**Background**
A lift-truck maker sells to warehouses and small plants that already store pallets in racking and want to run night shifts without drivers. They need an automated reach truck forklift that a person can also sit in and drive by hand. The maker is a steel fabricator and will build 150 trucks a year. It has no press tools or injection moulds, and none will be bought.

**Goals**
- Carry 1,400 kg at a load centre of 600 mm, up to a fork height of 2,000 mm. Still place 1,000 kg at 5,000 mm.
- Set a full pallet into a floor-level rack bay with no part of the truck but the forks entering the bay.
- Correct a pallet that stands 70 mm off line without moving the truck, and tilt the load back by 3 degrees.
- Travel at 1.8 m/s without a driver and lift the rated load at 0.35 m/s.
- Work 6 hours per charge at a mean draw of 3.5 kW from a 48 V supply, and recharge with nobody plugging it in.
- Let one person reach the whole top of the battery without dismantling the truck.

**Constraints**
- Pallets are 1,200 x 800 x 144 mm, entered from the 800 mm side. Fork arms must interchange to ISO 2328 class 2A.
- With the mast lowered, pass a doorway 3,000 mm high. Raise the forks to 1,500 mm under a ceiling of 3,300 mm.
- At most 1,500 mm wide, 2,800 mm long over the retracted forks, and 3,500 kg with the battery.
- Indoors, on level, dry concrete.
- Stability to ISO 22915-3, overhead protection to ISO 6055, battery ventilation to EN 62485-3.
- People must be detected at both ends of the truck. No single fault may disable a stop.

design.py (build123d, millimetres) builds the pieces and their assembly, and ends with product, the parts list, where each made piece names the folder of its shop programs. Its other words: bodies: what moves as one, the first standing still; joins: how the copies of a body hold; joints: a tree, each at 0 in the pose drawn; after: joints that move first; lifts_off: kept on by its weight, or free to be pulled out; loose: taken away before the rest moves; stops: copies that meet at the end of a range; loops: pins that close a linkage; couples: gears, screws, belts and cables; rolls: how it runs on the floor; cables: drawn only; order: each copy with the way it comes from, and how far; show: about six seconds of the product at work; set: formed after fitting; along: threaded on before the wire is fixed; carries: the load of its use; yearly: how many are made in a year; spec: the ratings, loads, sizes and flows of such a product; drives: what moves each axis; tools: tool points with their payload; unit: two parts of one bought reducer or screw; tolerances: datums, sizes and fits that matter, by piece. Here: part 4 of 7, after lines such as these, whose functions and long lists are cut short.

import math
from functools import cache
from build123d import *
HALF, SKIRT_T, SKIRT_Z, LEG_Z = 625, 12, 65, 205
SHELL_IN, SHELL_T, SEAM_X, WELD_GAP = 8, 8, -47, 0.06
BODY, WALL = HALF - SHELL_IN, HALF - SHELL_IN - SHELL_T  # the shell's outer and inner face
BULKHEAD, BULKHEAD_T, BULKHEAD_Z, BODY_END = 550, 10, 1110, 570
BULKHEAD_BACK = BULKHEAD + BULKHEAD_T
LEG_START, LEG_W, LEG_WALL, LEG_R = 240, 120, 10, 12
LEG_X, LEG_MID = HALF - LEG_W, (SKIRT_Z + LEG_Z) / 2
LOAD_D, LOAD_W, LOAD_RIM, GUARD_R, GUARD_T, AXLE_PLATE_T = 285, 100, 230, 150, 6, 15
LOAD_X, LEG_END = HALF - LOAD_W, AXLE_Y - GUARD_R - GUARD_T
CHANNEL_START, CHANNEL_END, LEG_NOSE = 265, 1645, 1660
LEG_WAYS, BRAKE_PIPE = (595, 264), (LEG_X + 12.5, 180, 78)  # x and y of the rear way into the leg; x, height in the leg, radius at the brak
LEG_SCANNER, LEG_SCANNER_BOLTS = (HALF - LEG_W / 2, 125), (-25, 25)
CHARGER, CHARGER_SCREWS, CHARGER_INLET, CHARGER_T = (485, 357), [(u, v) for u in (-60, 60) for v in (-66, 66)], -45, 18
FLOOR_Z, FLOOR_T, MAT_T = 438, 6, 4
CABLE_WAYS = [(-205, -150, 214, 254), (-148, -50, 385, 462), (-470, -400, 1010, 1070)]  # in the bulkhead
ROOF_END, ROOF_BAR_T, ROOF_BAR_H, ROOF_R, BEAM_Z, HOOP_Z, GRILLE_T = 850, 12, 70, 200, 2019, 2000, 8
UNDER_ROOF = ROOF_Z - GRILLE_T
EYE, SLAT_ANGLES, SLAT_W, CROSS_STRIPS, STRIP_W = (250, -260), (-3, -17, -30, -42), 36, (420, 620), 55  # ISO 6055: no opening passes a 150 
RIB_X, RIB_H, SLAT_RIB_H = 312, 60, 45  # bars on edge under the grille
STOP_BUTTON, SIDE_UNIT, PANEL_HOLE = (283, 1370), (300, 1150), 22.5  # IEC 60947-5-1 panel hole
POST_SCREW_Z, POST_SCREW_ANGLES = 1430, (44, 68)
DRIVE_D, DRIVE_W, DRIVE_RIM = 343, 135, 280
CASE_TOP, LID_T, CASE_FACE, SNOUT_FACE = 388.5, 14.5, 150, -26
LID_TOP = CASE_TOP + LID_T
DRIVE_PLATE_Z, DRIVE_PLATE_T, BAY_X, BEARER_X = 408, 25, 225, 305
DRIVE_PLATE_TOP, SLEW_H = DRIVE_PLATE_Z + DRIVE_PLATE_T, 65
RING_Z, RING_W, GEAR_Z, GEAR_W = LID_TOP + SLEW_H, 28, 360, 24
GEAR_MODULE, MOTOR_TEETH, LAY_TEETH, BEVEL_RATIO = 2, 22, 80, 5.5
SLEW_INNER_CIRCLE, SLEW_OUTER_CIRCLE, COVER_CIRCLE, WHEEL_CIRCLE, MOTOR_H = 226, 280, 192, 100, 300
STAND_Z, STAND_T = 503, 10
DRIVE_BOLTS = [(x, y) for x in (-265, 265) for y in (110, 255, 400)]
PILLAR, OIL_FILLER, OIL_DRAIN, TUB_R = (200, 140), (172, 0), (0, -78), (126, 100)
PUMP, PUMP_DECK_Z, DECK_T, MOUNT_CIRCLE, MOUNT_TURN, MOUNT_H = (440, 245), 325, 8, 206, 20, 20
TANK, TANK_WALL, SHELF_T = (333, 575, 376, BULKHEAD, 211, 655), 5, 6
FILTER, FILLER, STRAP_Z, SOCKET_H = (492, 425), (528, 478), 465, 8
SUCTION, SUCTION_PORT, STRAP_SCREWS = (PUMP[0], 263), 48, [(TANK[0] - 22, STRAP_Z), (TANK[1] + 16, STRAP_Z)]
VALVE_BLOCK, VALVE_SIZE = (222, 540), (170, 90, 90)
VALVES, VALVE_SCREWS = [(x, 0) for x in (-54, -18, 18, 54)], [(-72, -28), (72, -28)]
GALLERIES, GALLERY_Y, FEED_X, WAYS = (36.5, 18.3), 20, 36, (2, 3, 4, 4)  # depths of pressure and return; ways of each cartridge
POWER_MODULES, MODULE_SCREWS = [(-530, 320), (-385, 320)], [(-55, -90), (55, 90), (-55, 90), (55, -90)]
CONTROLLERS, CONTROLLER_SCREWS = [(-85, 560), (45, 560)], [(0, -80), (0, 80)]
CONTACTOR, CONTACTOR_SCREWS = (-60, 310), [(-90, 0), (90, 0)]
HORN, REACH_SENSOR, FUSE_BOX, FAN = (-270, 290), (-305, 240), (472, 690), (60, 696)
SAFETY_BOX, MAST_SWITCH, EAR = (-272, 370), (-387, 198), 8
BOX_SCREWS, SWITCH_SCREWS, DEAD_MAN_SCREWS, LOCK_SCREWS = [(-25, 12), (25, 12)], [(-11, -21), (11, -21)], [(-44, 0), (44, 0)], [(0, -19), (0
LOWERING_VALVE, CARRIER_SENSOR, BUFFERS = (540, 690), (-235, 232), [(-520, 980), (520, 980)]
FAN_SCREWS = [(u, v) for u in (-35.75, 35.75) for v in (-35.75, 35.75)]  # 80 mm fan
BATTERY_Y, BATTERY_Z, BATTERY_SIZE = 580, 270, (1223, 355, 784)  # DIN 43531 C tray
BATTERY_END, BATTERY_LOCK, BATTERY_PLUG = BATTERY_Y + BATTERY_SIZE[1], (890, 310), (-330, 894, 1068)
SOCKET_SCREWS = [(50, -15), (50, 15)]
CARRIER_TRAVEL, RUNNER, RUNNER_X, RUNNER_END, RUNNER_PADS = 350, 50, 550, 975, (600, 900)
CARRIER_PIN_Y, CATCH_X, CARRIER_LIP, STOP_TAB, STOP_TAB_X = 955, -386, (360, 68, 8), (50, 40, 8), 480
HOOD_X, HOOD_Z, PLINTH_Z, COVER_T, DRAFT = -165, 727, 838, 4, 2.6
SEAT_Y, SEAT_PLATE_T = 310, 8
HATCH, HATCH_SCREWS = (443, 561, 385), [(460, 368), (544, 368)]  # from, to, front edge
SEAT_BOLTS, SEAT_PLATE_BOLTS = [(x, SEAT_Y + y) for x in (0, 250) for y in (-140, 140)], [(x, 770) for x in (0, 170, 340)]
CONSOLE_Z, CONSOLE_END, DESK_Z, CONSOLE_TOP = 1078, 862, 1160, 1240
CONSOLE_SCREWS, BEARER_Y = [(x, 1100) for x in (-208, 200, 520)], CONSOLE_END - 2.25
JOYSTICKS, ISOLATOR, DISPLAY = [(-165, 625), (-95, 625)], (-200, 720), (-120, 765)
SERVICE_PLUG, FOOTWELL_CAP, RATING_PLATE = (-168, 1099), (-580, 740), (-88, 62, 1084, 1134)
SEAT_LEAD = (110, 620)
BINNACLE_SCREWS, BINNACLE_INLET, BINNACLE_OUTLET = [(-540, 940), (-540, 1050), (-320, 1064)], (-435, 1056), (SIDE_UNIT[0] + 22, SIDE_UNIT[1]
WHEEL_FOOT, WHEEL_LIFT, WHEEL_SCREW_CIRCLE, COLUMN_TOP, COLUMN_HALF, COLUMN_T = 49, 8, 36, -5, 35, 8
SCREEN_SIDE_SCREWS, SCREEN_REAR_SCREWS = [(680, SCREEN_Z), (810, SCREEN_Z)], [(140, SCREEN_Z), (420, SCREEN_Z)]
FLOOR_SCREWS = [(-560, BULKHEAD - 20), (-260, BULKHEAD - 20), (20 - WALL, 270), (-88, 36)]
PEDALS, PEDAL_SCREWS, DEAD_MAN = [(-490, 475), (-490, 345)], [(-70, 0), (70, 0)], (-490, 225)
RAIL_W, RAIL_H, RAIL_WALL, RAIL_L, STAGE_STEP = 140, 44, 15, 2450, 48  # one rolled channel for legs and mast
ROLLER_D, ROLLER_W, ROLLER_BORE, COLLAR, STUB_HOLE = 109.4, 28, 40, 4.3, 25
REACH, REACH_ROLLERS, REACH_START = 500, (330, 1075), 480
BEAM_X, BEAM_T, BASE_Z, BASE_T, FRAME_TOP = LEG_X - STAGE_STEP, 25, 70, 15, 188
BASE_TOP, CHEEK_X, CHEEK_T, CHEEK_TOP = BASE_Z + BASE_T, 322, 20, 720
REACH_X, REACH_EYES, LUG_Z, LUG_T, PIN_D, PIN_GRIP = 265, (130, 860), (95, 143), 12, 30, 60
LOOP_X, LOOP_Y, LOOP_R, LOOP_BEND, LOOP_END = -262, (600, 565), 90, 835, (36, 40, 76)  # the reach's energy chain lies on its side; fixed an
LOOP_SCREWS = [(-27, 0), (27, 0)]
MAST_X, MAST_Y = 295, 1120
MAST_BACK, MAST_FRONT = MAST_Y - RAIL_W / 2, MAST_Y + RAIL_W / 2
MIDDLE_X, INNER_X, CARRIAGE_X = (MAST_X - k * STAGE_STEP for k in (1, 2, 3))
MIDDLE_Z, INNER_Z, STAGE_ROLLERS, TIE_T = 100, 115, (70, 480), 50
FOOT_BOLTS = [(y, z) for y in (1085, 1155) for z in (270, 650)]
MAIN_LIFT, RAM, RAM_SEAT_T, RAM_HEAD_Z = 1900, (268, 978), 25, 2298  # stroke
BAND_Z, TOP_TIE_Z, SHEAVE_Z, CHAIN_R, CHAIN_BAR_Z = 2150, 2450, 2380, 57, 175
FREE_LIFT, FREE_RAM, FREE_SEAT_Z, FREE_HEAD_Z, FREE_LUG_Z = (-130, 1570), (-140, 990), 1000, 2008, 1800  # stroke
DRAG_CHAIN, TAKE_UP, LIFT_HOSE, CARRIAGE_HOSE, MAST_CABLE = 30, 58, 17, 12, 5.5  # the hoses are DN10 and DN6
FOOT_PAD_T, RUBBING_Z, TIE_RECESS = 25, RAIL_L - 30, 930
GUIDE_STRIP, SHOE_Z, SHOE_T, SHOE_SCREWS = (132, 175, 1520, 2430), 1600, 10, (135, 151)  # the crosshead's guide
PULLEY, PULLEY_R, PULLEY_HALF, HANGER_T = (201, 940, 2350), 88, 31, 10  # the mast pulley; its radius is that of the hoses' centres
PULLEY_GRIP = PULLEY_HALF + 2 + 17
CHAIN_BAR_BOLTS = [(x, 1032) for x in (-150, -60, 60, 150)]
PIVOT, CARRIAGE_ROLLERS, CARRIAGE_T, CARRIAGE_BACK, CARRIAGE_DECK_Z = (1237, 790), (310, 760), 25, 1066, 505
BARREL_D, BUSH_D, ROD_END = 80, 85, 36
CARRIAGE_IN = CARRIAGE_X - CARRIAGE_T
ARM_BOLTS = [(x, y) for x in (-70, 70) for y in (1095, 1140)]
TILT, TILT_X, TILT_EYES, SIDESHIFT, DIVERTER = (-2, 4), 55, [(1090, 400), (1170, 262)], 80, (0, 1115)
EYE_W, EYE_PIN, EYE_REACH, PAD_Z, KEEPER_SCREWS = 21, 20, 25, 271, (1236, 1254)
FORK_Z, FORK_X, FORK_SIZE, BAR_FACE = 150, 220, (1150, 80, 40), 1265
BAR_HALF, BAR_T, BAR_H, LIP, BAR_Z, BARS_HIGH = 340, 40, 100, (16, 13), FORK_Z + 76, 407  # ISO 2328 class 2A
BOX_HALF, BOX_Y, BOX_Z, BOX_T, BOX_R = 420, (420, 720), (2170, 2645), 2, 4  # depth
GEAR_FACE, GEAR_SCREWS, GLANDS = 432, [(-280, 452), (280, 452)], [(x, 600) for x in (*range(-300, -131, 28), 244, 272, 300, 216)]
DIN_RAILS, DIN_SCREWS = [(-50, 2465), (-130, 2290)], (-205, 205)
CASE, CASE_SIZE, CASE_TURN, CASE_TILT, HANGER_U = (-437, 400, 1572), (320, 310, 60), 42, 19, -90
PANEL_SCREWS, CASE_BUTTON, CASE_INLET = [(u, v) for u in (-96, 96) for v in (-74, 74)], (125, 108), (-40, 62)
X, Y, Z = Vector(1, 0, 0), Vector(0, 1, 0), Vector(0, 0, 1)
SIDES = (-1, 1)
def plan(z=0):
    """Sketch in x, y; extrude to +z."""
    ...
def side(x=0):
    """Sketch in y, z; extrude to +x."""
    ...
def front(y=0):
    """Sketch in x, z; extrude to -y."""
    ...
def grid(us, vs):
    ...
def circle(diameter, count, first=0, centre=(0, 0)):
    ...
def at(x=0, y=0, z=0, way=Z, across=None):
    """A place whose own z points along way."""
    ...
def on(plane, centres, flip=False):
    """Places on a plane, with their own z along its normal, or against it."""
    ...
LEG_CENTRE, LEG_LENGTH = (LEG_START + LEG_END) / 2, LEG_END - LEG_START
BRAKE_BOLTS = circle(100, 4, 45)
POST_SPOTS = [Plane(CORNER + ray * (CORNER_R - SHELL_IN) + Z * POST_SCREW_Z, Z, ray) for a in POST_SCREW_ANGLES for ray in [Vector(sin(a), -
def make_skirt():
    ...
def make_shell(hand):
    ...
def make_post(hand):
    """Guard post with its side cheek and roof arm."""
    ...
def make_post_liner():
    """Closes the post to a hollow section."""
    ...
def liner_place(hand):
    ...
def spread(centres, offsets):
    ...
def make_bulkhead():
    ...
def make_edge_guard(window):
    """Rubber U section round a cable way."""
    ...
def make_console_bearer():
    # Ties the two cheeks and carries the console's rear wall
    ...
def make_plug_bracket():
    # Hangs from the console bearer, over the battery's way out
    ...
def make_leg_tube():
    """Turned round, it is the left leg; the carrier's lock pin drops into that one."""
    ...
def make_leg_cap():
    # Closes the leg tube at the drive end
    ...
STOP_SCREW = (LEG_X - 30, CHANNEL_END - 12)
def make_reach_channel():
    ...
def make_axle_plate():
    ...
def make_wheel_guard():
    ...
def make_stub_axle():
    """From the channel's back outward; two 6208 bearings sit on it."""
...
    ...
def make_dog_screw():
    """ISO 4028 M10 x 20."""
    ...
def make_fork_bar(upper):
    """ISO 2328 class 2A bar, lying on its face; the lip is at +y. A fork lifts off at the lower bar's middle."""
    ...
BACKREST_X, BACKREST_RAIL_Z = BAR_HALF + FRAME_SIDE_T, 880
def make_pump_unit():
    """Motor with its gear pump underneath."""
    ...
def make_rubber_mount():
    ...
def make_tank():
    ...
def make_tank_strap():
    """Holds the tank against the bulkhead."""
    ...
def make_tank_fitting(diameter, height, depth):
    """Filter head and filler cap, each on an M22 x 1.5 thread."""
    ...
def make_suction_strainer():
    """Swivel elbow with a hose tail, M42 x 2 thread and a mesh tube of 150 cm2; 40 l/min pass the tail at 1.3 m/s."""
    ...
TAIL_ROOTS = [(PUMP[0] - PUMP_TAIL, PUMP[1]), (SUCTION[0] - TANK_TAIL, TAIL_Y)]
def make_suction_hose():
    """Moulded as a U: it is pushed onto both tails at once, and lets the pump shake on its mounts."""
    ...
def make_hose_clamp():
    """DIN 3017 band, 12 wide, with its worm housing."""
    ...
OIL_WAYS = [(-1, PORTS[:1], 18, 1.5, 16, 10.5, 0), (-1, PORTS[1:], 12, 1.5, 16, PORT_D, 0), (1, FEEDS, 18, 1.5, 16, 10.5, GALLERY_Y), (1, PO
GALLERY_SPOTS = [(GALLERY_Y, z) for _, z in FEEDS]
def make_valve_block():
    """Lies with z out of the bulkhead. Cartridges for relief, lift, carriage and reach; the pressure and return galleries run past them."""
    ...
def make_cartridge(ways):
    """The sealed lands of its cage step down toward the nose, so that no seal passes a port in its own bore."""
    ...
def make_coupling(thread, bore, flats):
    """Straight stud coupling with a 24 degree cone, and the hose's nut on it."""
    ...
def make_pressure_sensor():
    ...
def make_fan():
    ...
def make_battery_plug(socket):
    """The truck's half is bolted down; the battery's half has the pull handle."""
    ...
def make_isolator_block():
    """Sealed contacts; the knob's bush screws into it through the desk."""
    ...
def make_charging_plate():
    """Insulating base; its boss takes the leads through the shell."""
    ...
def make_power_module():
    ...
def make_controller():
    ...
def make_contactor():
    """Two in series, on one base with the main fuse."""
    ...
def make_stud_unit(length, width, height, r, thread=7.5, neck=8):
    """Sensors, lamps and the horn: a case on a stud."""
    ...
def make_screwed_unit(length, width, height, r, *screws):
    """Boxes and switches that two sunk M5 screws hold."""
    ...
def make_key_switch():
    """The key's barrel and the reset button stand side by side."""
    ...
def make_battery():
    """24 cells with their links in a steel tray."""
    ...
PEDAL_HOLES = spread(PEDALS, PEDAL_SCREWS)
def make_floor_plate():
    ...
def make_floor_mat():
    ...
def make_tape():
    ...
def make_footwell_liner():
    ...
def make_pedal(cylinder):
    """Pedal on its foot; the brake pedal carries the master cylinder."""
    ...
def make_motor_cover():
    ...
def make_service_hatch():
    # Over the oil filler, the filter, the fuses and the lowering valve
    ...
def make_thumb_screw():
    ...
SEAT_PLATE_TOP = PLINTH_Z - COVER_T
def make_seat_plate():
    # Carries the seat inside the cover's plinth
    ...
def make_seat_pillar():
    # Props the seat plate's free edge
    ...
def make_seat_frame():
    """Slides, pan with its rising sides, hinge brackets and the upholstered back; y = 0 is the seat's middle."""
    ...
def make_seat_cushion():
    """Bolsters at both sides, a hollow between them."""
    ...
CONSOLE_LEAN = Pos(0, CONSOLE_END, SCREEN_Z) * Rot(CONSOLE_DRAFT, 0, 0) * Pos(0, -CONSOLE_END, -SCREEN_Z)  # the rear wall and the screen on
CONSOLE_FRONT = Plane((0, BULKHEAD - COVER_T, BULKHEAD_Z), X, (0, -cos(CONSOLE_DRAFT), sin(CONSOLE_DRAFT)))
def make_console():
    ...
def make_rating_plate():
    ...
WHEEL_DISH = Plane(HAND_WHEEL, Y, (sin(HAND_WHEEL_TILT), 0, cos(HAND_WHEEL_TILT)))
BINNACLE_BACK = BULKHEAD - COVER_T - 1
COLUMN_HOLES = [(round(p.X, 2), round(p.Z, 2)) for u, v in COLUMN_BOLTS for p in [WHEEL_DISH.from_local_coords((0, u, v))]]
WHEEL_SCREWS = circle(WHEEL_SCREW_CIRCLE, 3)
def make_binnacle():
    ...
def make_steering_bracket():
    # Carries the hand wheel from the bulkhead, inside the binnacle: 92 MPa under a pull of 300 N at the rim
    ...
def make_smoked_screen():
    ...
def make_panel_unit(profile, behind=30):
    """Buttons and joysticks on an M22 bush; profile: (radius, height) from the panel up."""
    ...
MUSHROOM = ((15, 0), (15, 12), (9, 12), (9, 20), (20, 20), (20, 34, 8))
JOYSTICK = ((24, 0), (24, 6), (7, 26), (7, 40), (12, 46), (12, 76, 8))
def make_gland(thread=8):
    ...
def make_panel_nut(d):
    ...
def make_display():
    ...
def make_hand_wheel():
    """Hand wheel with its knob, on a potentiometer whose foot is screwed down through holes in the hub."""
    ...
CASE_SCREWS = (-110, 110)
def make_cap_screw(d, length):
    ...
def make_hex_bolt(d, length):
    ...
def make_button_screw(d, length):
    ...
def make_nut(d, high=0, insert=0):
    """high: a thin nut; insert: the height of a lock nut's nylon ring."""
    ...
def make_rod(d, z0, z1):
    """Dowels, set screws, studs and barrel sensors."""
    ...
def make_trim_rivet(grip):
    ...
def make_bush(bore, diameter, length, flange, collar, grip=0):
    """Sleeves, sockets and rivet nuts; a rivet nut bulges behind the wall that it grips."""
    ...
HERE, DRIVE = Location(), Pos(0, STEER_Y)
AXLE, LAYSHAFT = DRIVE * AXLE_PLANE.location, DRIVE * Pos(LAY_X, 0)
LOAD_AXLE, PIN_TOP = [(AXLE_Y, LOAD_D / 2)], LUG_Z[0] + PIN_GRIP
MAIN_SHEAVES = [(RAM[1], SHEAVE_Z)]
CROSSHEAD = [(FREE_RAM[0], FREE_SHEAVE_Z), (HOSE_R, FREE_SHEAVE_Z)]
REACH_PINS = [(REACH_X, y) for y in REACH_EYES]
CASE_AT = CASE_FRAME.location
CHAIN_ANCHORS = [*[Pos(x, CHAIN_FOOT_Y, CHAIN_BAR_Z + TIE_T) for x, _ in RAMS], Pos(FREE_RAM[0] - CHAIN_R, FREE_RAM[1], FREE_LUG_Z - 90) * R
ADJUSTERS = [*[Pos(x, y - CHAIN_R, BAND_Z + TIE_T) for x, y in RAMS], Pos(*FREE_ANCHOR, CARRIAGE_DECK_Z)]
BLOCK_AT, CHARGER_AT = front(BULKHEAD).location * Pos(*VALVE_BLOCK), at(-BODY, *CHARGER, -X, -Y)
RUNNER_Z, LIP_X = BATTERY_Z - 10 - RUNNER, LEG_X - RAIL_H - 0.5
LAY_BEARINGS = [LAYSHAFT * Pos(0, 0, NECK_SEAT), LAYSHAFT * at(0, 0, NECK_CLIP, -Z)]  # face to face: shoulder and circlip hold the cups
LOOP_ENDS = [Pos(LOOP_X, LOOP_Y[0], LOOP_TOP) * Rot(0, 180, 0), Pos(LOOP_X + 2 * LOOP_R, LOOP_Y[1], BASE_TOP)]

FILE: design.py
WHEEL_AT, LOCK_AT = WHEEL_DISH.location, Pos(-RUNNER_X, CARRIER_PIN_Y, SKIRT_Z)
SCREWED_UNITS = [(front(BULKHEAD).location * Pos(*SAFETY_BOX), BOX_SCREWS), (on(front(BULKHEAD_BACK), [MAST_SWITCH], True)[0], SWITCH_SCREWS), (front(BULKHEAD).location * Pos(*FUSE_BOX), BOX_SCREWS), (Pos(*DEAD_MAN, FLOOR_Z + FLOOR_T), DEAD_MAN_SCREWS)]
SCANNERS = [Pos(0, -46, 75), *[Pos(s * LEG_SCANNER[0], LEG_NOSE + 46, 75) for s in SIDES]]
TILT_PLACES = [at(s * TILT_X, *TILT_EYES[0], TILT_LINK, X) for s in SIDES]
TILT_LUGS = [s * TILT_X + k * (EYE_W + LUG_T) / 2 for s in SIDES for k in SIDES]
CLEVIS_X, WASHER = TILT_X - EYE_W / 2 - LUG_T, (13, 46, 6)
LAYSHAFT_SPACER = (25.2, 32, NECK_CLIP - NECK_SEAT - 30)


def abreast(x, y=0, z=0):
    return [Pos(s * x, y, z) for s in SIDES]


def pair(x, y=0, z=0):
    """The left copy is turned round."""
    return [Pos(s * x, y, z) * Rot(0, 0, 90 - 90 * s) for s in SIDES]


def outward(x, spots, way=1):
    """On both sides at (y, z), with the own z pointing away from the centre plane, or toward it."""
    return [at(s * x, y, z, X * s * way, Y * s * way) for s in SIDES for y, z in spots]


def up(z, centres, base=HERE):
    return [base * p for p in on(plan(z), centres)]


def down(z, centres, base=HERE):
    return [base * p for p in on(plan(z), centres, True)]


def to_cab(y, centres):
    return on(front(y), centres)


def to_forks(y, centres):
    return on(front(y), centres, True)


def rails(x, z):
    return [Pos(s * x, MAST_Y, z) * Rot(0, 0, 90 * s) for s in SIDES]


def roller_places(out=0):
    """Reach frame, middle stage, inner stage, carriage."""
    stages = [(x, [(MAST_Y, z + k) for k in STAGE_ROLLERS]) for x, z in ((MIDDLE_X, MIDDLE_Z), (INNER_X, INNER_Z))]
    return [p for x, spots in [(BEAM_X, grid(REACH_ROLLERS, [LEG_MID])), *stages, (CARRIAGE_X, grid([MAST_Y], CARRIAGE_ROLLERS))] for p in outward(x + out, spots)]


def sheave_places(along):
    """Left and right main sheave, free-lift sheave, hose pulley, mast hose pulley."""
    return outward(RAM[0] + along, MAIN_SHEAVES) + to_cab(FREE_RAM[1] - along, CROSSHEAD) + outward(PULLEY[0] + along, [PULLEY[1:]])[1:]


def stop_tab_places():
    """Behind and before the battery, and on the legs at the end of the carrier's way."""
    deck = grid((-STOP_TAB_X, STOP_TAB_X), [BATTERY_Z])
    return to_cab(BATTERY_Y, deck) + to_cab(BATTERY_END + 10, deck) + to_cab(RUNNER_END + CARRIER_TRAVEL + STOP_TAB[2], grid((-RUNNER_X, RUNNER_X), [LEG_Z]))


def washer_places(along=0):
    """Load axles, wheel shaft, reach pins, sheave pins, sideshift rod."""
    places = outward(LEG_X + 103, LOAD_AXLE) + [AXLE * Pos(0, 0, 168)] + down(LUG_Z[0], REACH_PINS) + sheave_places(PIN_GRIP / 2)[:4] + outward(BACKREST_X, [PIVOT])
    return [p * Pos(0, 0, along) for p in places]


def tank_places(out=0):
    """Filter, filler and suction."""
    return up(TANK[5] + out, [FILTER, FILLER]) + to_cab(TANK[2] - out, [SUCTION])


def coupling_places(*groups):
    """On the valve block's lower and upper face."""
    return [BLOCK_AT * at(x, face * VALVE_SIZE[2] / 2, z, Y * face) for k in groups for face, spots, *_ in [OIL_WAYS[k]] for x, z in spots]


def case_places(inset=0, way=1):
    """The screws in the touchscreen case's upper and lower edge."""
    return [CASE_AT * at(x, s * (CASE_SIZE[1] / 2 - inset), 16 - CASE_SIZE[2], Y * s * way) for s in SIDES for x in CASE_SCREWS]


def on_rail(rail, x):
    return to_forks(GEAR_FACE, [(x, DIN_RAILS[rail][1])])[0]


def panel_places(behind=0):
    """Post stop buttons, screen stop button, joysticks, isolator, display; behind = 1 gives their nuts."""
    groups = [(outward(BODY, [STOP_BUTTON]), SHELL_T), (up(0, [CASE_BUTTON], CASE_AT), 2), (up(DESK_Z, [*JOYSTICKS, ISOLATOR, DISPLAY]), COVER_T)]
    return [p * Pos(0, 0, -behind * (wall + 5)) for places, wall in groups for p in places]


if __name__ == "__main__":
    assembly = Compound(children=[
        HERE * make_skirt(),  # Skirt-1
        HERE * make_shell(-1),  # Left shell-1
        HERE * make_shell(1),  # Right shell-1
        HERE * make_post(-1),  # Left post-1
        HERE * make_post(1),  # Right post-1
        *[place * make_post_liner() for place in [liner_place(s) for s in SIDES]],  # Post liner
        STAY.location * make_wing_stay(),  # Wing stay-1
        HERE * make_bulkhead(),  # Bulkhead-1
        HERE * make_edge_guard(CABLE_WAYS[0]),  # Sensor lead edge guard-1
        HERE * make_edge_guard(CABLE_WAYS[1]),  # Battery lead edge guard-1
        HERE * make_edge_guard(CABLE_WAYS[2]),  # Binnacle edge guard-1
        HERE * make_console_bearer(),  # Console bearer-1
        HERE * make_plug_bracket(),  # Plug bracket-1
        *[place * make_leg_tube() for place in pair(HALF - LEG_W / 2, LEG_CENTRE, LEG_MID)],  # Leg tube
        *[place * make_leg_cap() for place in abreast(HALF - LEG_W / 2, LEG_START + 3, LEG_MID)],  # Leg cap
        *[place * make_bush(15, 21, LEG_WALL + 2, 26, 2, LEG_WALL) for place in up(LEG_Z, grid((-LEG_WAYS[0], LEG_WAYS[0]), (LEG_WAYS[1], 2 * LEG_CENTRE - LEG_WAYS[1])))],  # Leg grommet
        *[place * make_reach_channel() for place in [at(s * LEG_X, CHANNEL_START, LEG_MID, Y, Z * -s) for s in SIDES]],  # Reach channel
        *[place * make_axle_plate() for place in abreast(LEG_X + AXLE_PLATE_T / 2, *LOAD_AXLE[0])],  # Axle plate
        *[place * make_wheel_guard() for place in abreast(HALF - LEG_W / 2, *LOAD_AXLE[0])],  # Wheel guard
        *[place * make_stub_axle() for place in outward(LEG_X, LOAD_AXLE)],  # Stub axle
        *[place * make_bay_wall() for place in abreast(BAY_X - 6)],  # Bay wall
        Pos(0, 0, SKIRT_Z) * make_counterweight(),  # Counterweight-1
        *[place * make_drive_bearer() for place in abreast((BAY_X + BEARER_X) / 2, 0, DRIVE_PLATE_Z - 25)],  # Drive bearer
        Pos(0, 0, PUMP_DECK_Z) * make_pump_deck(),  # Pump deck-1
        Pos(0, 0, LEG_Z) * make_tank_shelf(),  # Tank shelf-1
        *[place * make_reach_anchor() for place in [Pos(0, 0, z) for z in LUG_Z]],  # Reach anchor
        Pos(0, 0, BATTERY_Z) * make_battery_deck(),  # Battery deck-1
        *[place * make_battery_guide() for place in abreast(GUIDE_X + 4)],  # Battery guide
        *[place * make_carrier_runner() for place in abreast(RUNNER_X, 0, RUNNER_Z)],  # Carrier runner
        *[place * make_plate(*CARRIER_LIP) for place in [at(x, BATTERY_END - CARRIER_LIP[0] / 2, BATTERY_Z - 10 - CARRIER_LIP[1], X) for x in (-LIP_X, LIP_X - CARRIER_LIP[2])]],  # Carrier lip
        *[place * make_plate(*STOP_TAB) for place in stop_tab_places()],  # Stop tab
        Pos(-RUNNER_X, CARRIER_PIN_Y, BATTERY_Z) * make_carrier_pin(),  # Carrier lock pin-1
        Pos(CATCH_X, 0, BATTERY_Z - 10) * make_coupling_bar(),  # Coupling bar-1
        LOCK_AT * make_lock_sensor(),  # Carrier lock sensor-1
        *[place * make_button_screw(5, 12) for place in down(-3, LOCK_SCREWS, LOCK_AT)],  # Lock sensor screw, thread lock
        *[place * make_stud_unit(26, 50, 20, 4) for place in to_forks(BULKHEAD_BACK, [CARRIER_SENSOR])],  # Carrier sensor
        *[place * make_stud_unit(34, 34, 19, 16) for place in to_forks(BULKHEAD_BACK, BUFFERS)],  # Battery buffer
        to_cab(BULKHEAD, [FOOTWELL_CAP])[0] * make_stud_unit(34, 34, 8, 16),  # Footwell cap-1
        *[place * make_floor_tab() for place in up(FLOOR_Z, FLOOR_SCREWS)],  # Floor tab
        HERE * make_roof_beam(),  # Roof beam-1
        HERE * make_roof_hoop(),  # Roof hoop-1
        Pos(0, 0, UNDER_ROOF) * make_roof_grille(),  # Roof grille-1
        *[place * make_roof_rib() for place in abreast(RIB_X, 0, UNDER_ROOF)],  # Roof rib
        to_cab(CROSS_STRIPS[0] + ROOF_BAR_T / 2, [(0, UNDER_ROOF - RIB_H)])[0] * make_plate(*CROSS_RIB),  # Cross rib-1
        slat_place(SLAT_ANGLES[0], UNDER_ROOF) * make_slat_rib(SLAT_ANGLES[0]),  # Short slat rib-1
        slat_place(SLAT_ANGLES[1], UNDER_ROOF) * make_slat_rib(SLAT_ANGLES[1]),  # Middle slat rib-1
        slat_place(SLAT_ANGLES[2], UNDER_ROOF) * make_slat_rib(SLAT_ANGLES[2]),  # Long slat rib-1
        *[place * make_drum_brake() for place in outward(LEG_X + AXLE_PLATE_T, LOAD_AXLE)],  # Drum brake
        *[place * make_cap_screw(8, 16) for place in [p for base in outward(LEG_X + AXLE_PLATE_T, LOAD_AXLE) for p in up(4, BRAKE_BOLTS, base)]],  # Brake bolt, thread lock
        *[place * make_load_hub() for place in outward(LOAD_X, LOAD_AXLE)],  # Load hub
        *[place * make_tyre(LOAD_D, LOAD_RIM, LOAD_W) for place in outward(LOAD_X, LOAD_AXLE)],  # Load tyre
        *[place * make_bearing(40, 80, 18, False) for place in [p * Pos(0, 0, z) for p in outward(LOAD_X, LOAD_AXLE) for z in WHEEL_BEARINGS]],  # Wheel bearing inner ring
        *[place * make_bearing(40, 80, 18, True) for place in [p * Pos(0, 0, z) for p in outward(LOAD_X, LOAD_AXLE) for z in WHEEL_BEARINGS]],  # Wheel bearing outer ring
        *[place * make_spacer(40.3, 50, 33) for place in outward(LOAD_X + 32, LOAD_AXLE)],  # Wheel spacer
        *[place * make_hub_cap() for place in outward(LOAD_X + 83.2, LOAD_AXLE)],  # Hub cap
        *[place * make_spacer(*WASHER) for place in washer_places()],  # End washer
        *[place * make_hex_bolt(12, 25) for place in washer_places(WASHER[2])],  # End bolt, thread lock
        Pos(0, 0, DRIVE_PLATE_Z) * make_drive_plate(),  # Drive plate-1
        *[place * make_hex_bolt(16, 45) for place in up(DRIVE_PLATE_TOP, DRIVE_BOLTS)],  # Drive plate bolt
        *[place * make_cap_screw(12, 20) for place in down(DRIVE_PLATE_Z, STEER_STOPS)],  # Steering stop screw
        DRIVE * Pos(0, 0, LID_TOP) * make_slewing_ring(True),  # Slewing outer ring-1
        DRIVE * Pos(0, 0, LID_TOP) * make_slewing_ring(False),  # Slewing inner ring-1
        *[place * make_cap_screw(10, 40) for place in up(RING_Z - 14, SLEW_OUTER_BOLTS, DRIVE)],  # Slewing outer bolt
        DRIVE * Pos(0, 0, RING_Z) * make_ring_gear(),  # Ring gear-1
        *[place * make_cap_screw(10, 120) for place in up(RING_Z + RING_W, SLEW_BOLTS[1:-1], DRIVE)],  # Case bolt
        *[place * make_cap_screw(10, 110) for place in up(RING_Z + RING_W, SLEW_BOLTS[::7], DRIVE)],  # Lid bolt
        DRIVE * make_gear_case(),  # Gear case-1
        DRIVE * Pos(0, 0, CASE_TOP) * make_gear_lid(),  # Gear lid-1
        *[place * make_rod(8, 0, 32) for place in up(CASE_TOP - 10, LID_DOWELS, DRIVE)],  # Lid dowel
        *[place * make_button_screw(6, 25) for place in up(LID_TOP, LOBE_SCREWS, DRIVE)],  # Lobe screw, thread lock
        AXLE * Pos(0, 0, CASE_FACE) * make_side_cover(),  # Side cover-1
        *[place * make_cap_screw(6, 20) for place in up(CASE_FACE + 9, COVER_BOLTS, AXLE)],  # Side cover screw
        AXLE * Pos(*OIL_DRAIN, CASE_FACE + 9) * make_rod(12, -12, 0),  # Oil drain plug-1
        DRIVE * Pos(*OIL_FILLER, LID_TOP) * make_rod(12, -12, 0),  # Oil filler plug-1
        AXLE * Pos(0, 0, CASE_FACE + 33) * make_ring(0, 62.3, 7),  # Sealing cap-1
        AXLE * Pos(0, 0, SNOUT_FACE) * make_lip_seal(),  # Shaft seal-1
        AXLE * at(0, 0, 6, -Z) * make_bearing(45, 75, 20, False),  # Axle bearing inner ring-1
        AXLE * at(0, 0, 6, -Z) * make_bearing(45, 75, 20, True, 15.5),  # Axle bearing outer ring-1
        AXLE * Pos(0, 0, CASE_FACE) * make_bearing(35, 62, 18, False),  # Cover bearing inner ring-1
        AXLE * Pos(0, 0, CASE_FACE) * make_bearing(35, 62, 18, True, 14),  # Cover bearing outer ring-1
        *[place * make_bearing(25, 47, 15, False) for place in LAY_BEARINGS],  # Layshaft bearing inner ring
        *[place * make_bearing(25, 47, 15, True, 11.5) for place in LAY_BEARINGS],  # Layshaft bearing outer ring
        # The spacer between the cones is faced to give the preload; the shim sets the bevel pinion's depth
        LAYSHAFT * Pos(0, 0, NECK_SEAT + 15) * make_spacer(*LAYSHAFT_SPACER),  # Layshaft spacer-1
        LAYSHAFT * Pos(0, 0, NECK_SEAT - SHIM_T) * make_ring(25.1, 35, SHIM_T),  # Pinion shim-1
        LAYSHAFT * Pos(0, 0, NECK_CLIP) * make_bore_circlip(),  # Circlip 47-1
        # The preload ring is faced to suit, so that the wheel's circlip holds the cones tight
        LAYSHAFT * Pos(0, 0, NECK_CLIP) * make_spacer(25.2, 32, GEAR_Z - NECK_CLIP),  # Preload ring-1
        AXLE * make_wheel_shaft(),  # Wheel shaft-1
        AXLE * Pos(0, 0, CROWN_SEAT - SHIM_T) * make_ring(40.1, 50, SHIM_T),  # Mesh shim-1
        AXLE * Pos(0, 0, CASE_FACE - SHIM_T) * make_ring(35.1, 45, SHIM_T),  # Preload shim-1
        AXLE * make_key(*CROWN_KEY),  # Crown wheel key-1
        LAYSHAFT * Rot(0, 0, 180 / LAY_TEETH) * make_key(*LAYSHAFT_KEY),  # Layshaft key-1
        AXLE * make_crown_wheel(),  # Crown wheel-1
        LAYSHAFT * Rot(0, 0, 180 / LAY_TEETH) * make_bevel_pinion(),  # Bevel pinion-1
        *[place * make_circlip(25) for place in [LAYSHAFT * Pos(0, 0, GEAR_Z + GEAR_W), STEERING * Pos(0, 0, RING_Z - 1.2)]],  # Circlip 25
        LAYSHAFT * Pos(0, 0, GEAR_Z) * Rot(0, 0, 180 / LAY_TEETH) * make_gear(*HELICAL_WHEEL),  # Helical wheel-1
        DRIVE * Pos(0, 0, GEAR_Z) * make_gear(*MOTOR_PINION),  # Motor pinion-1
        DRIVE * Pos(0, 0, GEAR_Z - 1.2) * make_circlip(20),  # Circlip 20-1
        AXLE * make_drive_hub(),  # Drive hub-1
        AXLE * Pos(0, 0, -DRIVE_W / 2) * make_tyre(DRIVE_D, DRIVE_RIM, DRIVE_W),  # Drive tyre-1
        *[place * make_hex_bolt(14, 30) for place in down(-60, WHEEL_BOLTS, AXLE)],  # Wheel bolt
        DRIVE * Pos(0, 0, LID_TOP) * make_traction_stator(),  # Traction stator-1
        DRIVE * Pos(0, 0, LID_TOP) * make_traction_rotor(),  # Traction rotor-1
        *[place * make_cap_screw(8, 30) for place in down(CASE_TOP, MOTOR_BOLTS, DRIVE)],  # Motor bolt
        DRIVE * Pos(0, 0, LID_TOP + MOTOR_H) * make_parking_brake(),  # Parking brake-1
        *[place * make_cap_screw(6, 65) for place in up(LID_TOP + MOTOR_H + 56, circle(112, 3), DRIVE)],  # Parking brake screw
        STEERING * Pos(0, 0, STAND_Z) * Rot(0, 0, -90) * make_steering_stand(),  # Steering stand-1
        *[place * make_stand_spacer() for place in up(DRIVE_PLATE_TOP, STAND_SPOTS)],  # Stand spacer
        *[place * make_cap_screw(10, 100) for place in up(STAND_Z + STAND_T, STAND_SPOTS)],  # Stand bolt
        STEERING * Pos(0, 0, STAND_Z + STAND_T) * make_steering_motor(False),  # Steering motor-1
        STEERING * Pos(0, 0, STAND_Z + STAND_T) * make_steering_motor(True),  # Steering motor shaft-1
        STEERING * Pos(0, 0, RING_Z) * make_gear(*STEERING_PINION),  # Steering pinion-1
        *[place * make_cap_screw(6, 20) for place in down(STAND_Z, GEARMOTOR_BOLTS, STEERING)],  # Gearmotor screw
        Pos(*PUMP, PUMP_DECK_Z + DECK_T + MOUNT_H) * make_pump_unit(),  # Pump unit-1
        *[place * make_rubber_mount() for place in up(PUMP_DECK_Z + DECK_T, MOUNTS)],  # Pump mount
        *[place * make_nut(8, insert=2.4) for place in up(PUMP_DECK_Z + DECK_T + MOUNT_H + 10, MOUNTS)],  # Pump nut
        HERE * make_tank(),  # Oil tank-1
        HERE * make_tank_strap(),  # Tank strap-1
        *[place * make_cap_screw(8, 10) for place in to_cab(BULKHEAD - 2, STRAP_SCREWS)],  # Strap screw, thread lock
        *[place * make_bush(22, 24.9, TANK_WALL, 44, SOCKET_H) for place in tank_places()[:2]],  # Weld socket
        tank_places()[2] * make_bush(42, SUCTION_PORT - 0.1, TANK_WALL, 56, SOCKET_H),  # Suction socket-1
        tank_places(SOCKET_H)[0] * make_tank_fitting(70, 52, 380),  # Oil filter-1
        tank_places(SOCKET_H)[1] * make_tank_fitting(52, 40, 20),  # Filler cap-1
        tank_places(SOCKET_H)[2] * make_suction_strainer(),  # Suction spigot-1
        Pos(0, 0, SUCTION[1]) * make_suction_hose(),  # Suction hose-1
        *[place * make_hose_clamp() for place in [at(x - 6, y, SUCTION[1], -X) for x, y in TAIL_ROOTS]],  # Hose clamp
        *[place * make_valve_block() for place in to_cab(BULKHEAD, [VALVE_BLOCK])],  # Valve block
        up(VALVE_SIZE[1], VALVES, BLOCK_AT)[0] * make_cartridge(WAYS[0]),  # Relief valve-1
        up(VALVE_SIZE[1], VALVES, BLOCK_AT)[1] * make_cartridge(WAYS[1]),  # Lift valve-1
        *[place * make_cartridge(WAYS[2]) for place in up(VALVE_SIZE[1], VALVES[2:], BLOCK_AT)],  # Solenoid valve
        *[place * make_coupling(18, 10.5, 24) for place in coupling_places(0, 2)],  # Large coupling
        *[place * make_coupling(12, 6, 17) for place in coupling_places(1)],  # Small coupling
        *[place * make_pressure_sensor() for place in coupling_places(3)],  # Load pressure sensor
        *[place * make_stud_unit(36, 36, 35, 6, 9) for place in to_cab(BULKHEAD, [LOWERING_VALVE])],  # Lowering valve
        *[place * make_rod(12, -10, 0) for place in [BLOCK_AT * p for p in outward(VALVE_SIZE[0] / 2, GALLERY_SPOTS)]],  # Gallery plug
        *[place * make_rod(8, -8, 0) for place in coupling_places(4)],  # Cross hole plug
        *[place * make_cap_screw(8, 100) for place in to_cab(BULKHEAD - VALVE_SIZE[1], spread([VALVE_BLOCK], VALVE_SCREWS))],  # Valve block screw
        *[place * make_power_module() for place in to_cab(BULKHEAD, POWER_MODULES)],  # Power module
        *[place * make_cap_screw(6, 16) for place in to_cab(BULKHEAD - 10, spread(POWER_MODULES, MODULE_SCREWS))],  # Module screw
        *[place * make_controller() for place in to_cab(BULKHEAD, CONTROLLERS[:1])],  # Truck controller
        *[place * make_controller() for place in to_cab(BULKHEAD, CONTROLLERS[1:])],  # Steering controller
        *[place * make_contactor() for place in to_cab(BULKHEAD, [CONTACTOR])],  # Main contactor
        *[place * make_cap_screw(6, 12) for place in to_cab(BULKHEAD - 6, spread(CONTROLLERS, CONTROLLER_SCREWS) + spread([CONTACTOR], CONTACTOR_SCREWS))],  # Controller screw
        SCREWED_UNITS[0][0] * make_screwed_unit(80, 66, 40, 5, *BOX_SCREWS),  # Safety box-1
        SCREWED_UNITS[1][0] * make_screwed_unit(42, 70, 35, 4, *SWITCH_SCREWS),  # Mast-in switch-1
        SCREWED_UNITS[2][0] * make_screwed_unit(70, 50, 35, 5, *BOX_SCREWS),  # Fuse box-1
        *[place * make_cap_screw(5, 16) for place in [p for base, screws in SCREWED_UNITS for p in up(EAR, screws, base)]],  # Unit screw, thread lock
        *[place * make_fan() for place in to_cab(BULKHEAD, [FAN])],  # Bay fan
        *[place * make_cap_screw(4, 30) for place in to_cab(BULKHEAD - 25, spread([FAN], FAN_SCREWS))],  # Fan screw, thread lock
        *[place * make_stud_unit(62, 62, 40, 30) for place in to_cab(BULKHEAD, [HORN])],  # Horn
        *[place * make_stud_unit(60, 28, 62, 5) for place in to_forks(BULKHEAD_BACK, [REACH_SENSOR])],  # Reach sensor
        Pos(0, BATTERY_Y + BATTERY_SIZE[1] / 2, BATTERY_Z) * make_battery(),  # Battery-1
        Pos(*BATTERY_PLUG) * make_battery_plug(True),  # Battery socket-1
        Pos(*BATTERY_PLUG) * make_battery_plug(False),  # Battery plug-1
        *[place * make_cap_screw(6, 35) for place in up(29, SOCKET_SCREWS, Pos(*BATTERY_PLUG))],  # Socket screw, thread lock
        CHARGER_AT * make_charging_plate(),  # Charging plate-1
        CHARGER_AT * Pos(0, 12, CHARGER_T) * make_plate(110, 40, 4),  # Plus contact-1
        CHARGER_AT * Pos(0, -52, CHARGER_T) * make_plate(110, 40, 4),  # Minus contact-1
        *[place * make_button_screw(6, 25) for place in up(CHARGER_T, CHARGER_SCREWS, CHARGER_AT)],  # Charging plate screw
        *[place * make_hex_bolt(10, 25) for place in outward(GUIDE_X + 8, [BATTERY_LOCK])],  # Battery lock screw
        Pos(0, 0, FLOOR_Z) * make_floor_plate(),  # Floor plate-1
        *[place * make_button_screw(8, 16) for place in up(FLOOR_Z + FLOOR_T, FLOOR_SCREWS)],  # Floor screw, thread lock
        Pos(0, 0, FLOOR_Z + FLOOR_T) * make_floor_mat(),  # Floor mat-1
        *[place * make_tape() for place in [Pos(-WALL, y, 470) for y in (300, 500)]],  # Liner tape
        Pos(1 - WALL, 0, 0) * make_footwell_liner(),  # Footwell liner-1
        Pos(*PEDALS[0], FLOOR_Z + FLOOR_T) * make_pedal(False),  # Accelerator pedal-1
        Pos(*PEDALS[1], FLOOR_Z + FLOOR_T) * make_pedal(True),  # Brake pedal-1
        SCREWED_UNITS[3][0] * make_screwed_unit(110, 70, 22, 12, *DEAD_MAN_SCREWS),  # Dead-man pedal-1
        *[place * make_cap_screw(6, 12) for place in up(FLOOR_Z + FLOOR_T + 5, PEDAL_HOLES)],  # Pedal screw, thread lock
        HERE * make_seat_plate(),  # Seat plate-1
        *[place * make_hex_bolt(8, 16) for place in to_cab(BULKHEAD - SEAT_PLATE_T, SEAT_PLATE_BOLTS)],  # Seat plate bolt, thread lock
        Pos(*PILLAR, DRIVE_PLATE_TOP) * make_seat_pillar(),  # Seat pillar-1
        Pos(*PILLAR, DRIVE_PLATE_TOP + 14) * make_rod(8, -30, 0),  # Pillar stud-1
        *[place * make_button_screw(8, 20) for place in up(SEAT_PLATE_TOP, [PILLAR])],  # Pillar screw

        HERE * make_motor_cover(),  # Motor cover-1
        *[place * make_bush(6, 9, 10, 13, 1, COVER_T) for place in up(HOOD_Z, HATCH_SCREWS)],  # Hatch rivet nut
        Pos(0, 0, HOOD_Z + 1) * make_service_hatch(),  # Service hatch-1
        *[place * make_thumb_screw() for place in up(HOOD_Z + 1 + COVER_T, HATCH_SCREWS)],  # Hatch screw
        HERE * make_cover_wing(),  # Cover wing-1
        *[place * make_trim_rivet(WING_T + 4.3) for place in [face.location for face in WING_SPOTS]],  # Trim rivet
        Pos(0, SEAT_Y) * make_seat_frame(),  # Seat frame-1
        Pos(0, SEAT_Y) * make_seat_cushion(),  # Seat cushion-1
        *[place * make_ring(8.4, 10.8, COVER_T) for place in up(SEAT_PLATE_TOP, SEAT_BOLTS)],  # Seat sleeve
        *[place * make_cap_screw(8, 30) for place in up(PLINTH_Z + 14, SEAT_BOLTS)],  # Seat bolt, thread lock
        HERE * make_console(),  # Console-1
        CONSOLE_FRONT.location * make_rating_plate(),  # Rating plate-1
        down(CONSOLE_TOP - COVER_T, [SEAT_LEAD])[0] * make_gland(11),  # Seat lead gland-1
        Pos(*SEAT_LEAD, CONSOLE_TOP) * make_panel_nut(16),  # Seat lead gland nut-1
        *[place * make_bush(6.4, 8.4, COVER_T + 0.4, 16, 1) for place in to_cab(BULKHEAD - COVER_T - 0.4, CONSOLE_SCREWS) + to_forks(BEARER_Y + COVER_T + 0.4, CONSOLE_SCREWS)],  # Console sleeve
        *[place * make_button_screw(6, 12) for place in to_cab(BULKHEAD - COVER_T - 1.4, CONSOLE_SCREWS) + to_forks(BEARER_Y + COVER_T + 1.4, CONSOLE_SCREWS)],  # Console screw
        HERE * make_binnacle(),  # Binnacle-1
        *[place * make_bush(6, 9, 10, 16, BULKHEAD - BINNACLE_BACK, COVER_T) for place in to_forks(BINNACLE_BACK, BINNACLE_SCREWS)],  # Binnacle rivet nut
        *[place * make_button_screw(6, 20) for place in to_forks(BULKHEAD_BACK, BINNACLE_SCREWS)],  # Binnacle screw
        CONSOLE_LEAN * make_smoked_screen(),  # Smoked screen-1
        *[place * make_button_screw(5, 12) for place in on(side(BODY + 5.5), SCREEN_SIDE_SCREWS)],  # Screen screw
        *[place * make_bush(5.2, 6.2, 5.1, 10, 0.4) for place in on(side(BODY + 5.1), SCREEN_SIDE_SCREWS)],  # Screen sleeve
        *[place * make_button_screw(5, 16) for place in [CONSOLE_LEAN * p for p in to_forks(CONSOLE_END + 5, SCREEN_REAR_SCREWS)]],  # Screen bolt
        *[place * make_nut(5) for place in [CONSOLE_LEAN * p for p in to_cab(CONSOLE_END - COVER_T, SCREEN_REAR_SCREWS)]],  # Screen nut
        *[place * make_panel_unit(MUSHROOM) for place in panel_places()[:3]],  # Emergency stop button
        *[place * make_ring(30.5, 56, 0.5) for place in panel_places()[:3]],  # Stop button plate
        *[place * make_panel_unit(JOYSTICK) for place in panel_places()[3:5]],  # Joystick
        panel_places()[5] * make_panel_unit(MUSHROOM),  # Emergency isolator-1
        Pos(*ISOLATOR, DESK_Z - COVER_T) * make_isolator_block(),  # Isolator contact block-1
        panel_places()[6] * make_display(),  # Driver display-1
        WHEEL_AT * make_steering_bracket(),  # Steering bracket-1
        *[place * make_ring(8.4, 18, BULKHEAD - BINNACLE_BACK) for place in to_cab(BULKHEAD, COLUMN_HOLES)],  # Bracket spacer
        *[place * make_button_screw(8, 25) for place in to_forks(BULKHEAD_BACK, COLUMN_HOLES)],  # Steering bracket bolt, thread lock
        WHEEL_AT * Pos(0, 0, WHEEL_LIFT) * make_hand_wheel(),  # Hand wheel-1
        *[place * make_cap_screw(5, 16) for place in up(COLUMN_TOP + EAR, WHEEL_SCREWS, WHEEL_AT)],  # Hand wheel screw, thread lock
        *[place * make_gland() for place in down(BOX_Z[0], GLANDS)],  # Cable gland
        *[place * make_panel_nut(16) for place in up(BOX_Z[0] + BOX_T, GLANDS)],  # Gland nut
        *[place * make_panel_nut(22) for place in panel_places(1)[:5] + panel_places(1)[6:]],  # Panel nut
        *[place * make_stud_unit(36, 36, 5, 17, 11.5) for place in to_cab(BULKHEAD - COVER_T - 0.6, [SERVICE_PLUG])],  # Service socket
        outward(BODY, [SIDE_UNIT])[0] * make_key_switch(),  # Key switch-1
        outward(BODY, [SIDE_UNIT])[1] * make_stud_unit(60, 42, 58, 8),  # Side sensor-1
        *[place * make_button_screw(5, 10) for place in [at(-face.origin.X, face.origin.Y, POST_SCREW_Z, (-face.z_dir.X, face.z_dir.Y, 0), Z) for face in POST_SPOTS]],  # Post screw
        Pos(0, 0, BASE_Z) * make_reach_base(),  # Reach base-1
        *[place * make_reach_beam() for place in abreast(BEAM_X - BEAM_T / 2)],  # Reach beam
        *[place * make_mast_cheek() for place in abreast(CHEEK_X + CHEEK_T / 2)],  # Mast cheek
        *[place * make_plate(BEAM_X - BEAM_T - CHEEK_X - CHEEK_T, 100, 20) for place in [p for y in REACH_RIBS for p in to_cab(y, grid([s * (CHEEK_X + CHEEK_T + BEAM_X - BEAM_T) / 2 for s in SIDES], [BASE_TOP]))]],  # Reach rib
        *[place * make_plate(2 * CHEEK_X, 160, 12) for place in to_cab(BATTERY_END + 15, [(0, CHEEK_TOP - 175)])],  # Cheek tie
        Pos(0, 0, FRAME_TOP) * make_carrier_catch(),  # Carrier catch-1
        Pos(LOOP_X, 0) * make_loop_shelf(),  # Energy chain shelf-1
        *[place * make_loop_end() for place in LOOP_ENDS],  # Energy chain end
        *[place * make_cap_screw(6, 12) for place in [p for end in LOOP_ENDS for p in up(5, LOOP_SCREWS, end)]],  # Energy chain screw, thread lock
        *[place * make_reach_lug() for place in [Pos(*REACH_PINS[1], z) for z in LUG_Z]],  # Reach lug
        *[place * make_roller_stub() for place in roller_places()],  # Roller stub
        *[place * make_roller() for place in roller_places(COLLAR)],  # Guide roller
        at(REACH_X, REACH_EYES[0] + 45, PIN_TOP - PIN_GRIP / 2, Y) * make_reach_cylinder(False),  # Reach cylinder-1
        at(REACH_X, REACH_EYES[0] + 45, PIN_TOP - PIN_GRIP / 2, Y) * make_reach_cylinder(True),  # Reach rod-1
        *[place * make_pin(PIN_GRIP) for place in down(PIN_TOP, REACH_PINS) + [sheave_places(-PIN_GRIP / 2)[k] for k in (0, 2, 3, 1)]],  # Pin
        sheave_places(17)[4] * Rot(180, 0, 0) * make_pin(PULLEY_GRIP),  # Pulley pin-1
        Pos(PULLEY[0] + 17 - PULLEY_GRIP, 0) * make_pulley_hanger(),  # Pulley hanger-1
        sheave_places(17 - PULLEY_GRIP - HANGER_T)[4] * Rot(180, 0, 0) * make_hex_bolt(12, 30),  # Pulley bolt, thread lock-1
        *[place * make_hex_bolt(10, 45) for place in up(LEG_Z, [(s * STOP_SCREW[0], STOP_SCREW[1]) for s in SIDES])],  # Reach stop screw
        *[place * make_mast_rail(0) for place in rails(MAST_X, BASE_TOP)],  # Outer rail
        *[place * make_mast_rail(1) for place in rails(MIDDLE_X, MIDDLE_Z)],  # Middle rail
        *[place * make_mast_rail(2) for place in rails(INNER_X, INNER_Z)],  # Inner rail
        *[place * make_rubbing_pad() for place in [rail * p for rail in rails(MAST_X, BASE_TOP) + rails(MIDDLE_X, MIDDLE_Z) for p in to_forks(RAIL_H, RUBBING_PADS)]],  # Rubbing pad
        *[place * make_cap_screw(12, 16) for place in outward(INNER_X - RAIL_WALL, [(MAST_Y, CARRIAGE_STOP_Z)], -1)],  # Carriage stop screw
        *[place * make_foot_pad(*FOOT_PAD) for place in [Pos(x, 0) for x in (-MAST_X - FOOT_PAD_T, MAST_X)]],  # Mast foot pad
        *[place * make_foot_pad(*MAST_SHIM) for place in [Pos(x, 0) for x in (-CHEEK_X, MAST_X + FOOT_PAD_T)]],  # Mast shim
        *[place * make_hex_bolt(20, 45) for place in outward(CHEEK_X + CHEEK_T, FOOT_BOLTS)],  # Mast foot bolt
        Pos(0, 0, BASE_TOP) * make_ram_seat(),  # Ram seat-1
        Pos(0, 0, BAND_Z) * make_mast_band(),  # Mast band-1
        *[place * make_ram_steady() for place in pair(*RAM, BAND_Z + TIE_T)],  # Ram steady
        *[place * make_main_ram(False) for place in up(BASE_TOP + RAM_SEAT_T, RAMS)],  # Main lift cylinder
        *[place * make_main_ram(True) for place in up(BASE_TOP + RAM_SEAT_T, RAMS)],  # Main lift rod
        Pos(*DRAW_WIRE, BASE_TOP + RAM_SEAT_T) * make_wire_encoder(),  # Height sensor-1
        Pos(*DRAW_WIRE, CARRIAGE_DECK_Z - 25) * make_rod(6, -14, 10),  # Height wire stud-1
        Pos(0, 0, MIDDLE_Z + 15) * make_middle_foot(),  # Middle foot tie-1
        Pos(0, 0, TOP_TIE_Z) * make_middle_head(),  # Middle head tie-1
        *[place * make_head_cheek() for place in [p * Pos(x, 0) for p in up(RAM_HEAD_Z, RAMS) for x in (-25, 25)]],  # Head cheek
        *[place * make_head_block() for place in up(RAM_HEAD_Z, RAMS) + [Pos(*FREE_RAM, FREE_HEAD_Z) * Rot(0, 0, 90)]],  # Head block
        *[place * make_sheave(*CHAIN_SHEAVE) for place in sheave_places(0)[:3]],  # Chain sheave
        sheave_places(0)[3] * make_sheave(*HOSE_PULLEY),  # Hose pulley-1
        sheave_places(0)[4] * make_mast_pulley(),  # Mast pulley-1
        *[place * make_bearing(30, 55, 34, False) for place in sheave_places(-17)],  # Sheave bearing inner ring
        *[place * make_bearing(30, 55, 34, True) for place in sheave_places(-17)],  # Sheave bearing outer ring
        # Each shim pack is made up to fill the gap to the cheek, so that the end bolt clamps the bearing; drawn as one ring
        *[place * make_ring(30.1, 42, SHEAVE_SHIM) for place in [p * Pos(0, 0, z) for p in sheave_places(0)[:4] for z in (-17 - SHEAVE_SHIM, 17)]],  # Sheave spacer
        sheave_places(17 - PULLEY_GRIP)[4] * make_spacer(*PULLEY_SPACER),  # Pulley spacer-1
        Pos(0, 0, CHAIN_BAR_Z + TIE_T) * make_inner_foot(),  # Inner foot tie-1
        *[place * make_plate(2 * INNER_X, 120, 15) for place in to_cab(MAST_BACK, [(0, INNER_Z + RAIL_L - 120)])],  # Inner head tie
        Pos(0, 0, CHAIN_BAR_Z) * make_chain_bar(),  # Chain bar-1
        *[place * make_cap_screw(12, 80) for place in up(CHAIN_BAR_Z + 2 * TIE_T, CHAIN_BAR_BOLTS)],  # Chain bar bolt
        Pos(0, 0, FREE_SEAT_Z) * make_free_ram_seat(),  # Free-lift seat-1
        Pos(-185, 0, FREE_SEAT_Z - 25) * make_seat_gusset(),  # Seat gusset-1
        HERE * make_ram_bracket(),  # Cylinder bracket-1
        Pos(*FREE_RAM, FREE_SEAT_Z) * make_free_ram(False),  # Free-lift cylinder-1
        Pos(*FREE_RAM, FREE_SEAT_Z) * make_free_ram(True),  # Free-lift rod-1
        *[place * make_cap_screw(10, 20) for place in to_cab(MAST_BACK - 25, LUG_SCREWS)],  # Cylinder lug screw
        Pos(FREE_RAM[0], FREE_RAM[1] - 25, FREE_HEAD_Z) * make_crosshead_cheek(False),  # Crosshead cheek-1
        Pos(FREE_RAM[0], FREE_RAM[1] + 25, FREE_HEAD_Z) * make_crosshead_cheek(True),  # Guide cheek-1
        HERE * make_guide_strip(),  # Guide strip-1
        Pos(0, 0, SHOE_Z) * make_guide_shoe(),  # Guide shoe-1
        *[place * make_button_screw(5, 20) for place in to_cab(SHOE_BACK - 10, grid(SHOE_SCREWS, [SHOE_Z + SHOE_T / 2]))],  # Guide shoe screw, thread lock
        *[place * make_chain_anchor(24) for place in CHAIN_ANCHORS],  # Chain anchor
        *[place * make_chain_anchor(135) for place in [p * Pos(0, 0, TAKE_UP) for p in ADJUSTERS[:2]]],  # Main chain adjuster
        ADJUSTERS[2] * Pos(0, 0, TAKE_UP) * Rot(0, 0, 90) * make_chain_anchor(110),  # Free-lift chain adjuster-1
        *[place * make_nut(16, high=8) for place in ADJUSTERS],  # Adjuster lock nut
        *[place * make_nut(16) for place in [p * Pos(0, 0, -t) * Rot(180, 0, 0) for p, t in zip(ADJUSTERS, (TIE_T, TIE_T, 25))]],  # Adjuster nut
        *[place * make_carriage_side() for place in abreast(CARRIAGE_X - CARRIAGE_T / 2)],  # Carriage side
        Pos(0, 0, TILT_EYES[0][1] + EYE_REACH) * make_ram_plate(),  # Carriage ram plate-1
        *[place * make_tilt_lug() for place in [at(x, *eye, way) for eye, way in zip(TILT_EYES, (Z, Y)) for x in TILT_LUGS]],  # Tilt lug
        Pos(0, 0, CARRIAGE_DECK_Z) * make_carriage_deck(),  # Carriage deck-1
        *[place * make_plate(2 * CARRIAGE_IN, 130, 20) for place in to_cab(CARRIAGE_BACK + 20, [(0, 700)])],  # Carriage tie
        Pos(0, 0, CARRIAGE_DECK_Z) * make_anchor_arm(),  # Anchor arm-1
        *[place * make_cap_screw(12, 45) for place in up(CARRIAGE_DECK_Z + 25, ARM_BOLTS)],  # Anchor arm bolt
        *[place * make_ring(BARREL_D + 0.05, BUSH_D + 0.07, CARRIAGE_T) for place in outward(CARRIAGE_IN, [PIVOT])],  # Tilt bush
        *[place * make_tilt_ram(False) for place in TILT_PLACES],  # Tilt cylinder
        *[place * make_tilt_ram(True) for place in TILT_PLACES],  # Tilt rod
        *[place * make_clevis_pin() for place in outward(CLEVIS_X, TILT_EYES)],  # Tilt pin
        *[place * make_circlip(20) for place in outward(CLEVIS_X + EYE_W + 2 * LUG_T + 0.5, TILT_EYES)],  # Tilt pin circlip
        Pos(*DIVERTER, CARRIAGE_DECK_Z + 25) * make_stud_unit(80, 56, 64, 5, 14),  # Diverter valve-1
        *[place * make_tilt_arm() for place in abreast(ARM_X)],  # Tilt arm
        *[place * make_dog_screw() for place in abreast(ARM_X, PIVOT[0], PIVOT[1] + BARREL_D / 2 + 15)],  # Tilt arm set screw
        HERE * make_pad_bar(),  # Pad bar-1
        HERE * make_keeper(),  # Keeper-1
        *[place * make_cap_screw(8, 35) for place in up(BAR_Z + BAR_H + 20, grid([0], KEEPER_SCREWS))],  # Keeper screw, thread lock
        *[place * make_slide_pad() for place in to_forks(PAD_BAR_BACK + 25, PADS) + down(RUNNER_Z, grid((-RUNNER_X, RUNNER_X), RUNNER_PADS))],  # Slide pad
        at(0, *PIVOT, X) * make_sideshift_cylinder(False),  # Sideshift cylinder-1
        at(0, *PIVOT, X) * make_sideshift_cylinder(True),  # Sideshift rod-1
        front(BAR_FACE).location * Pos(0, BAR_Z + BAR_H) * Rot(0, 0, 180) * make_fork_bar(False),  # Lower fork bar-1
        front(BAR_FACE).location * Pos(0, BAR_Z + BARS_HIGH - BAR_H) * make_fork_bar(True),  # Upper fork bar-1
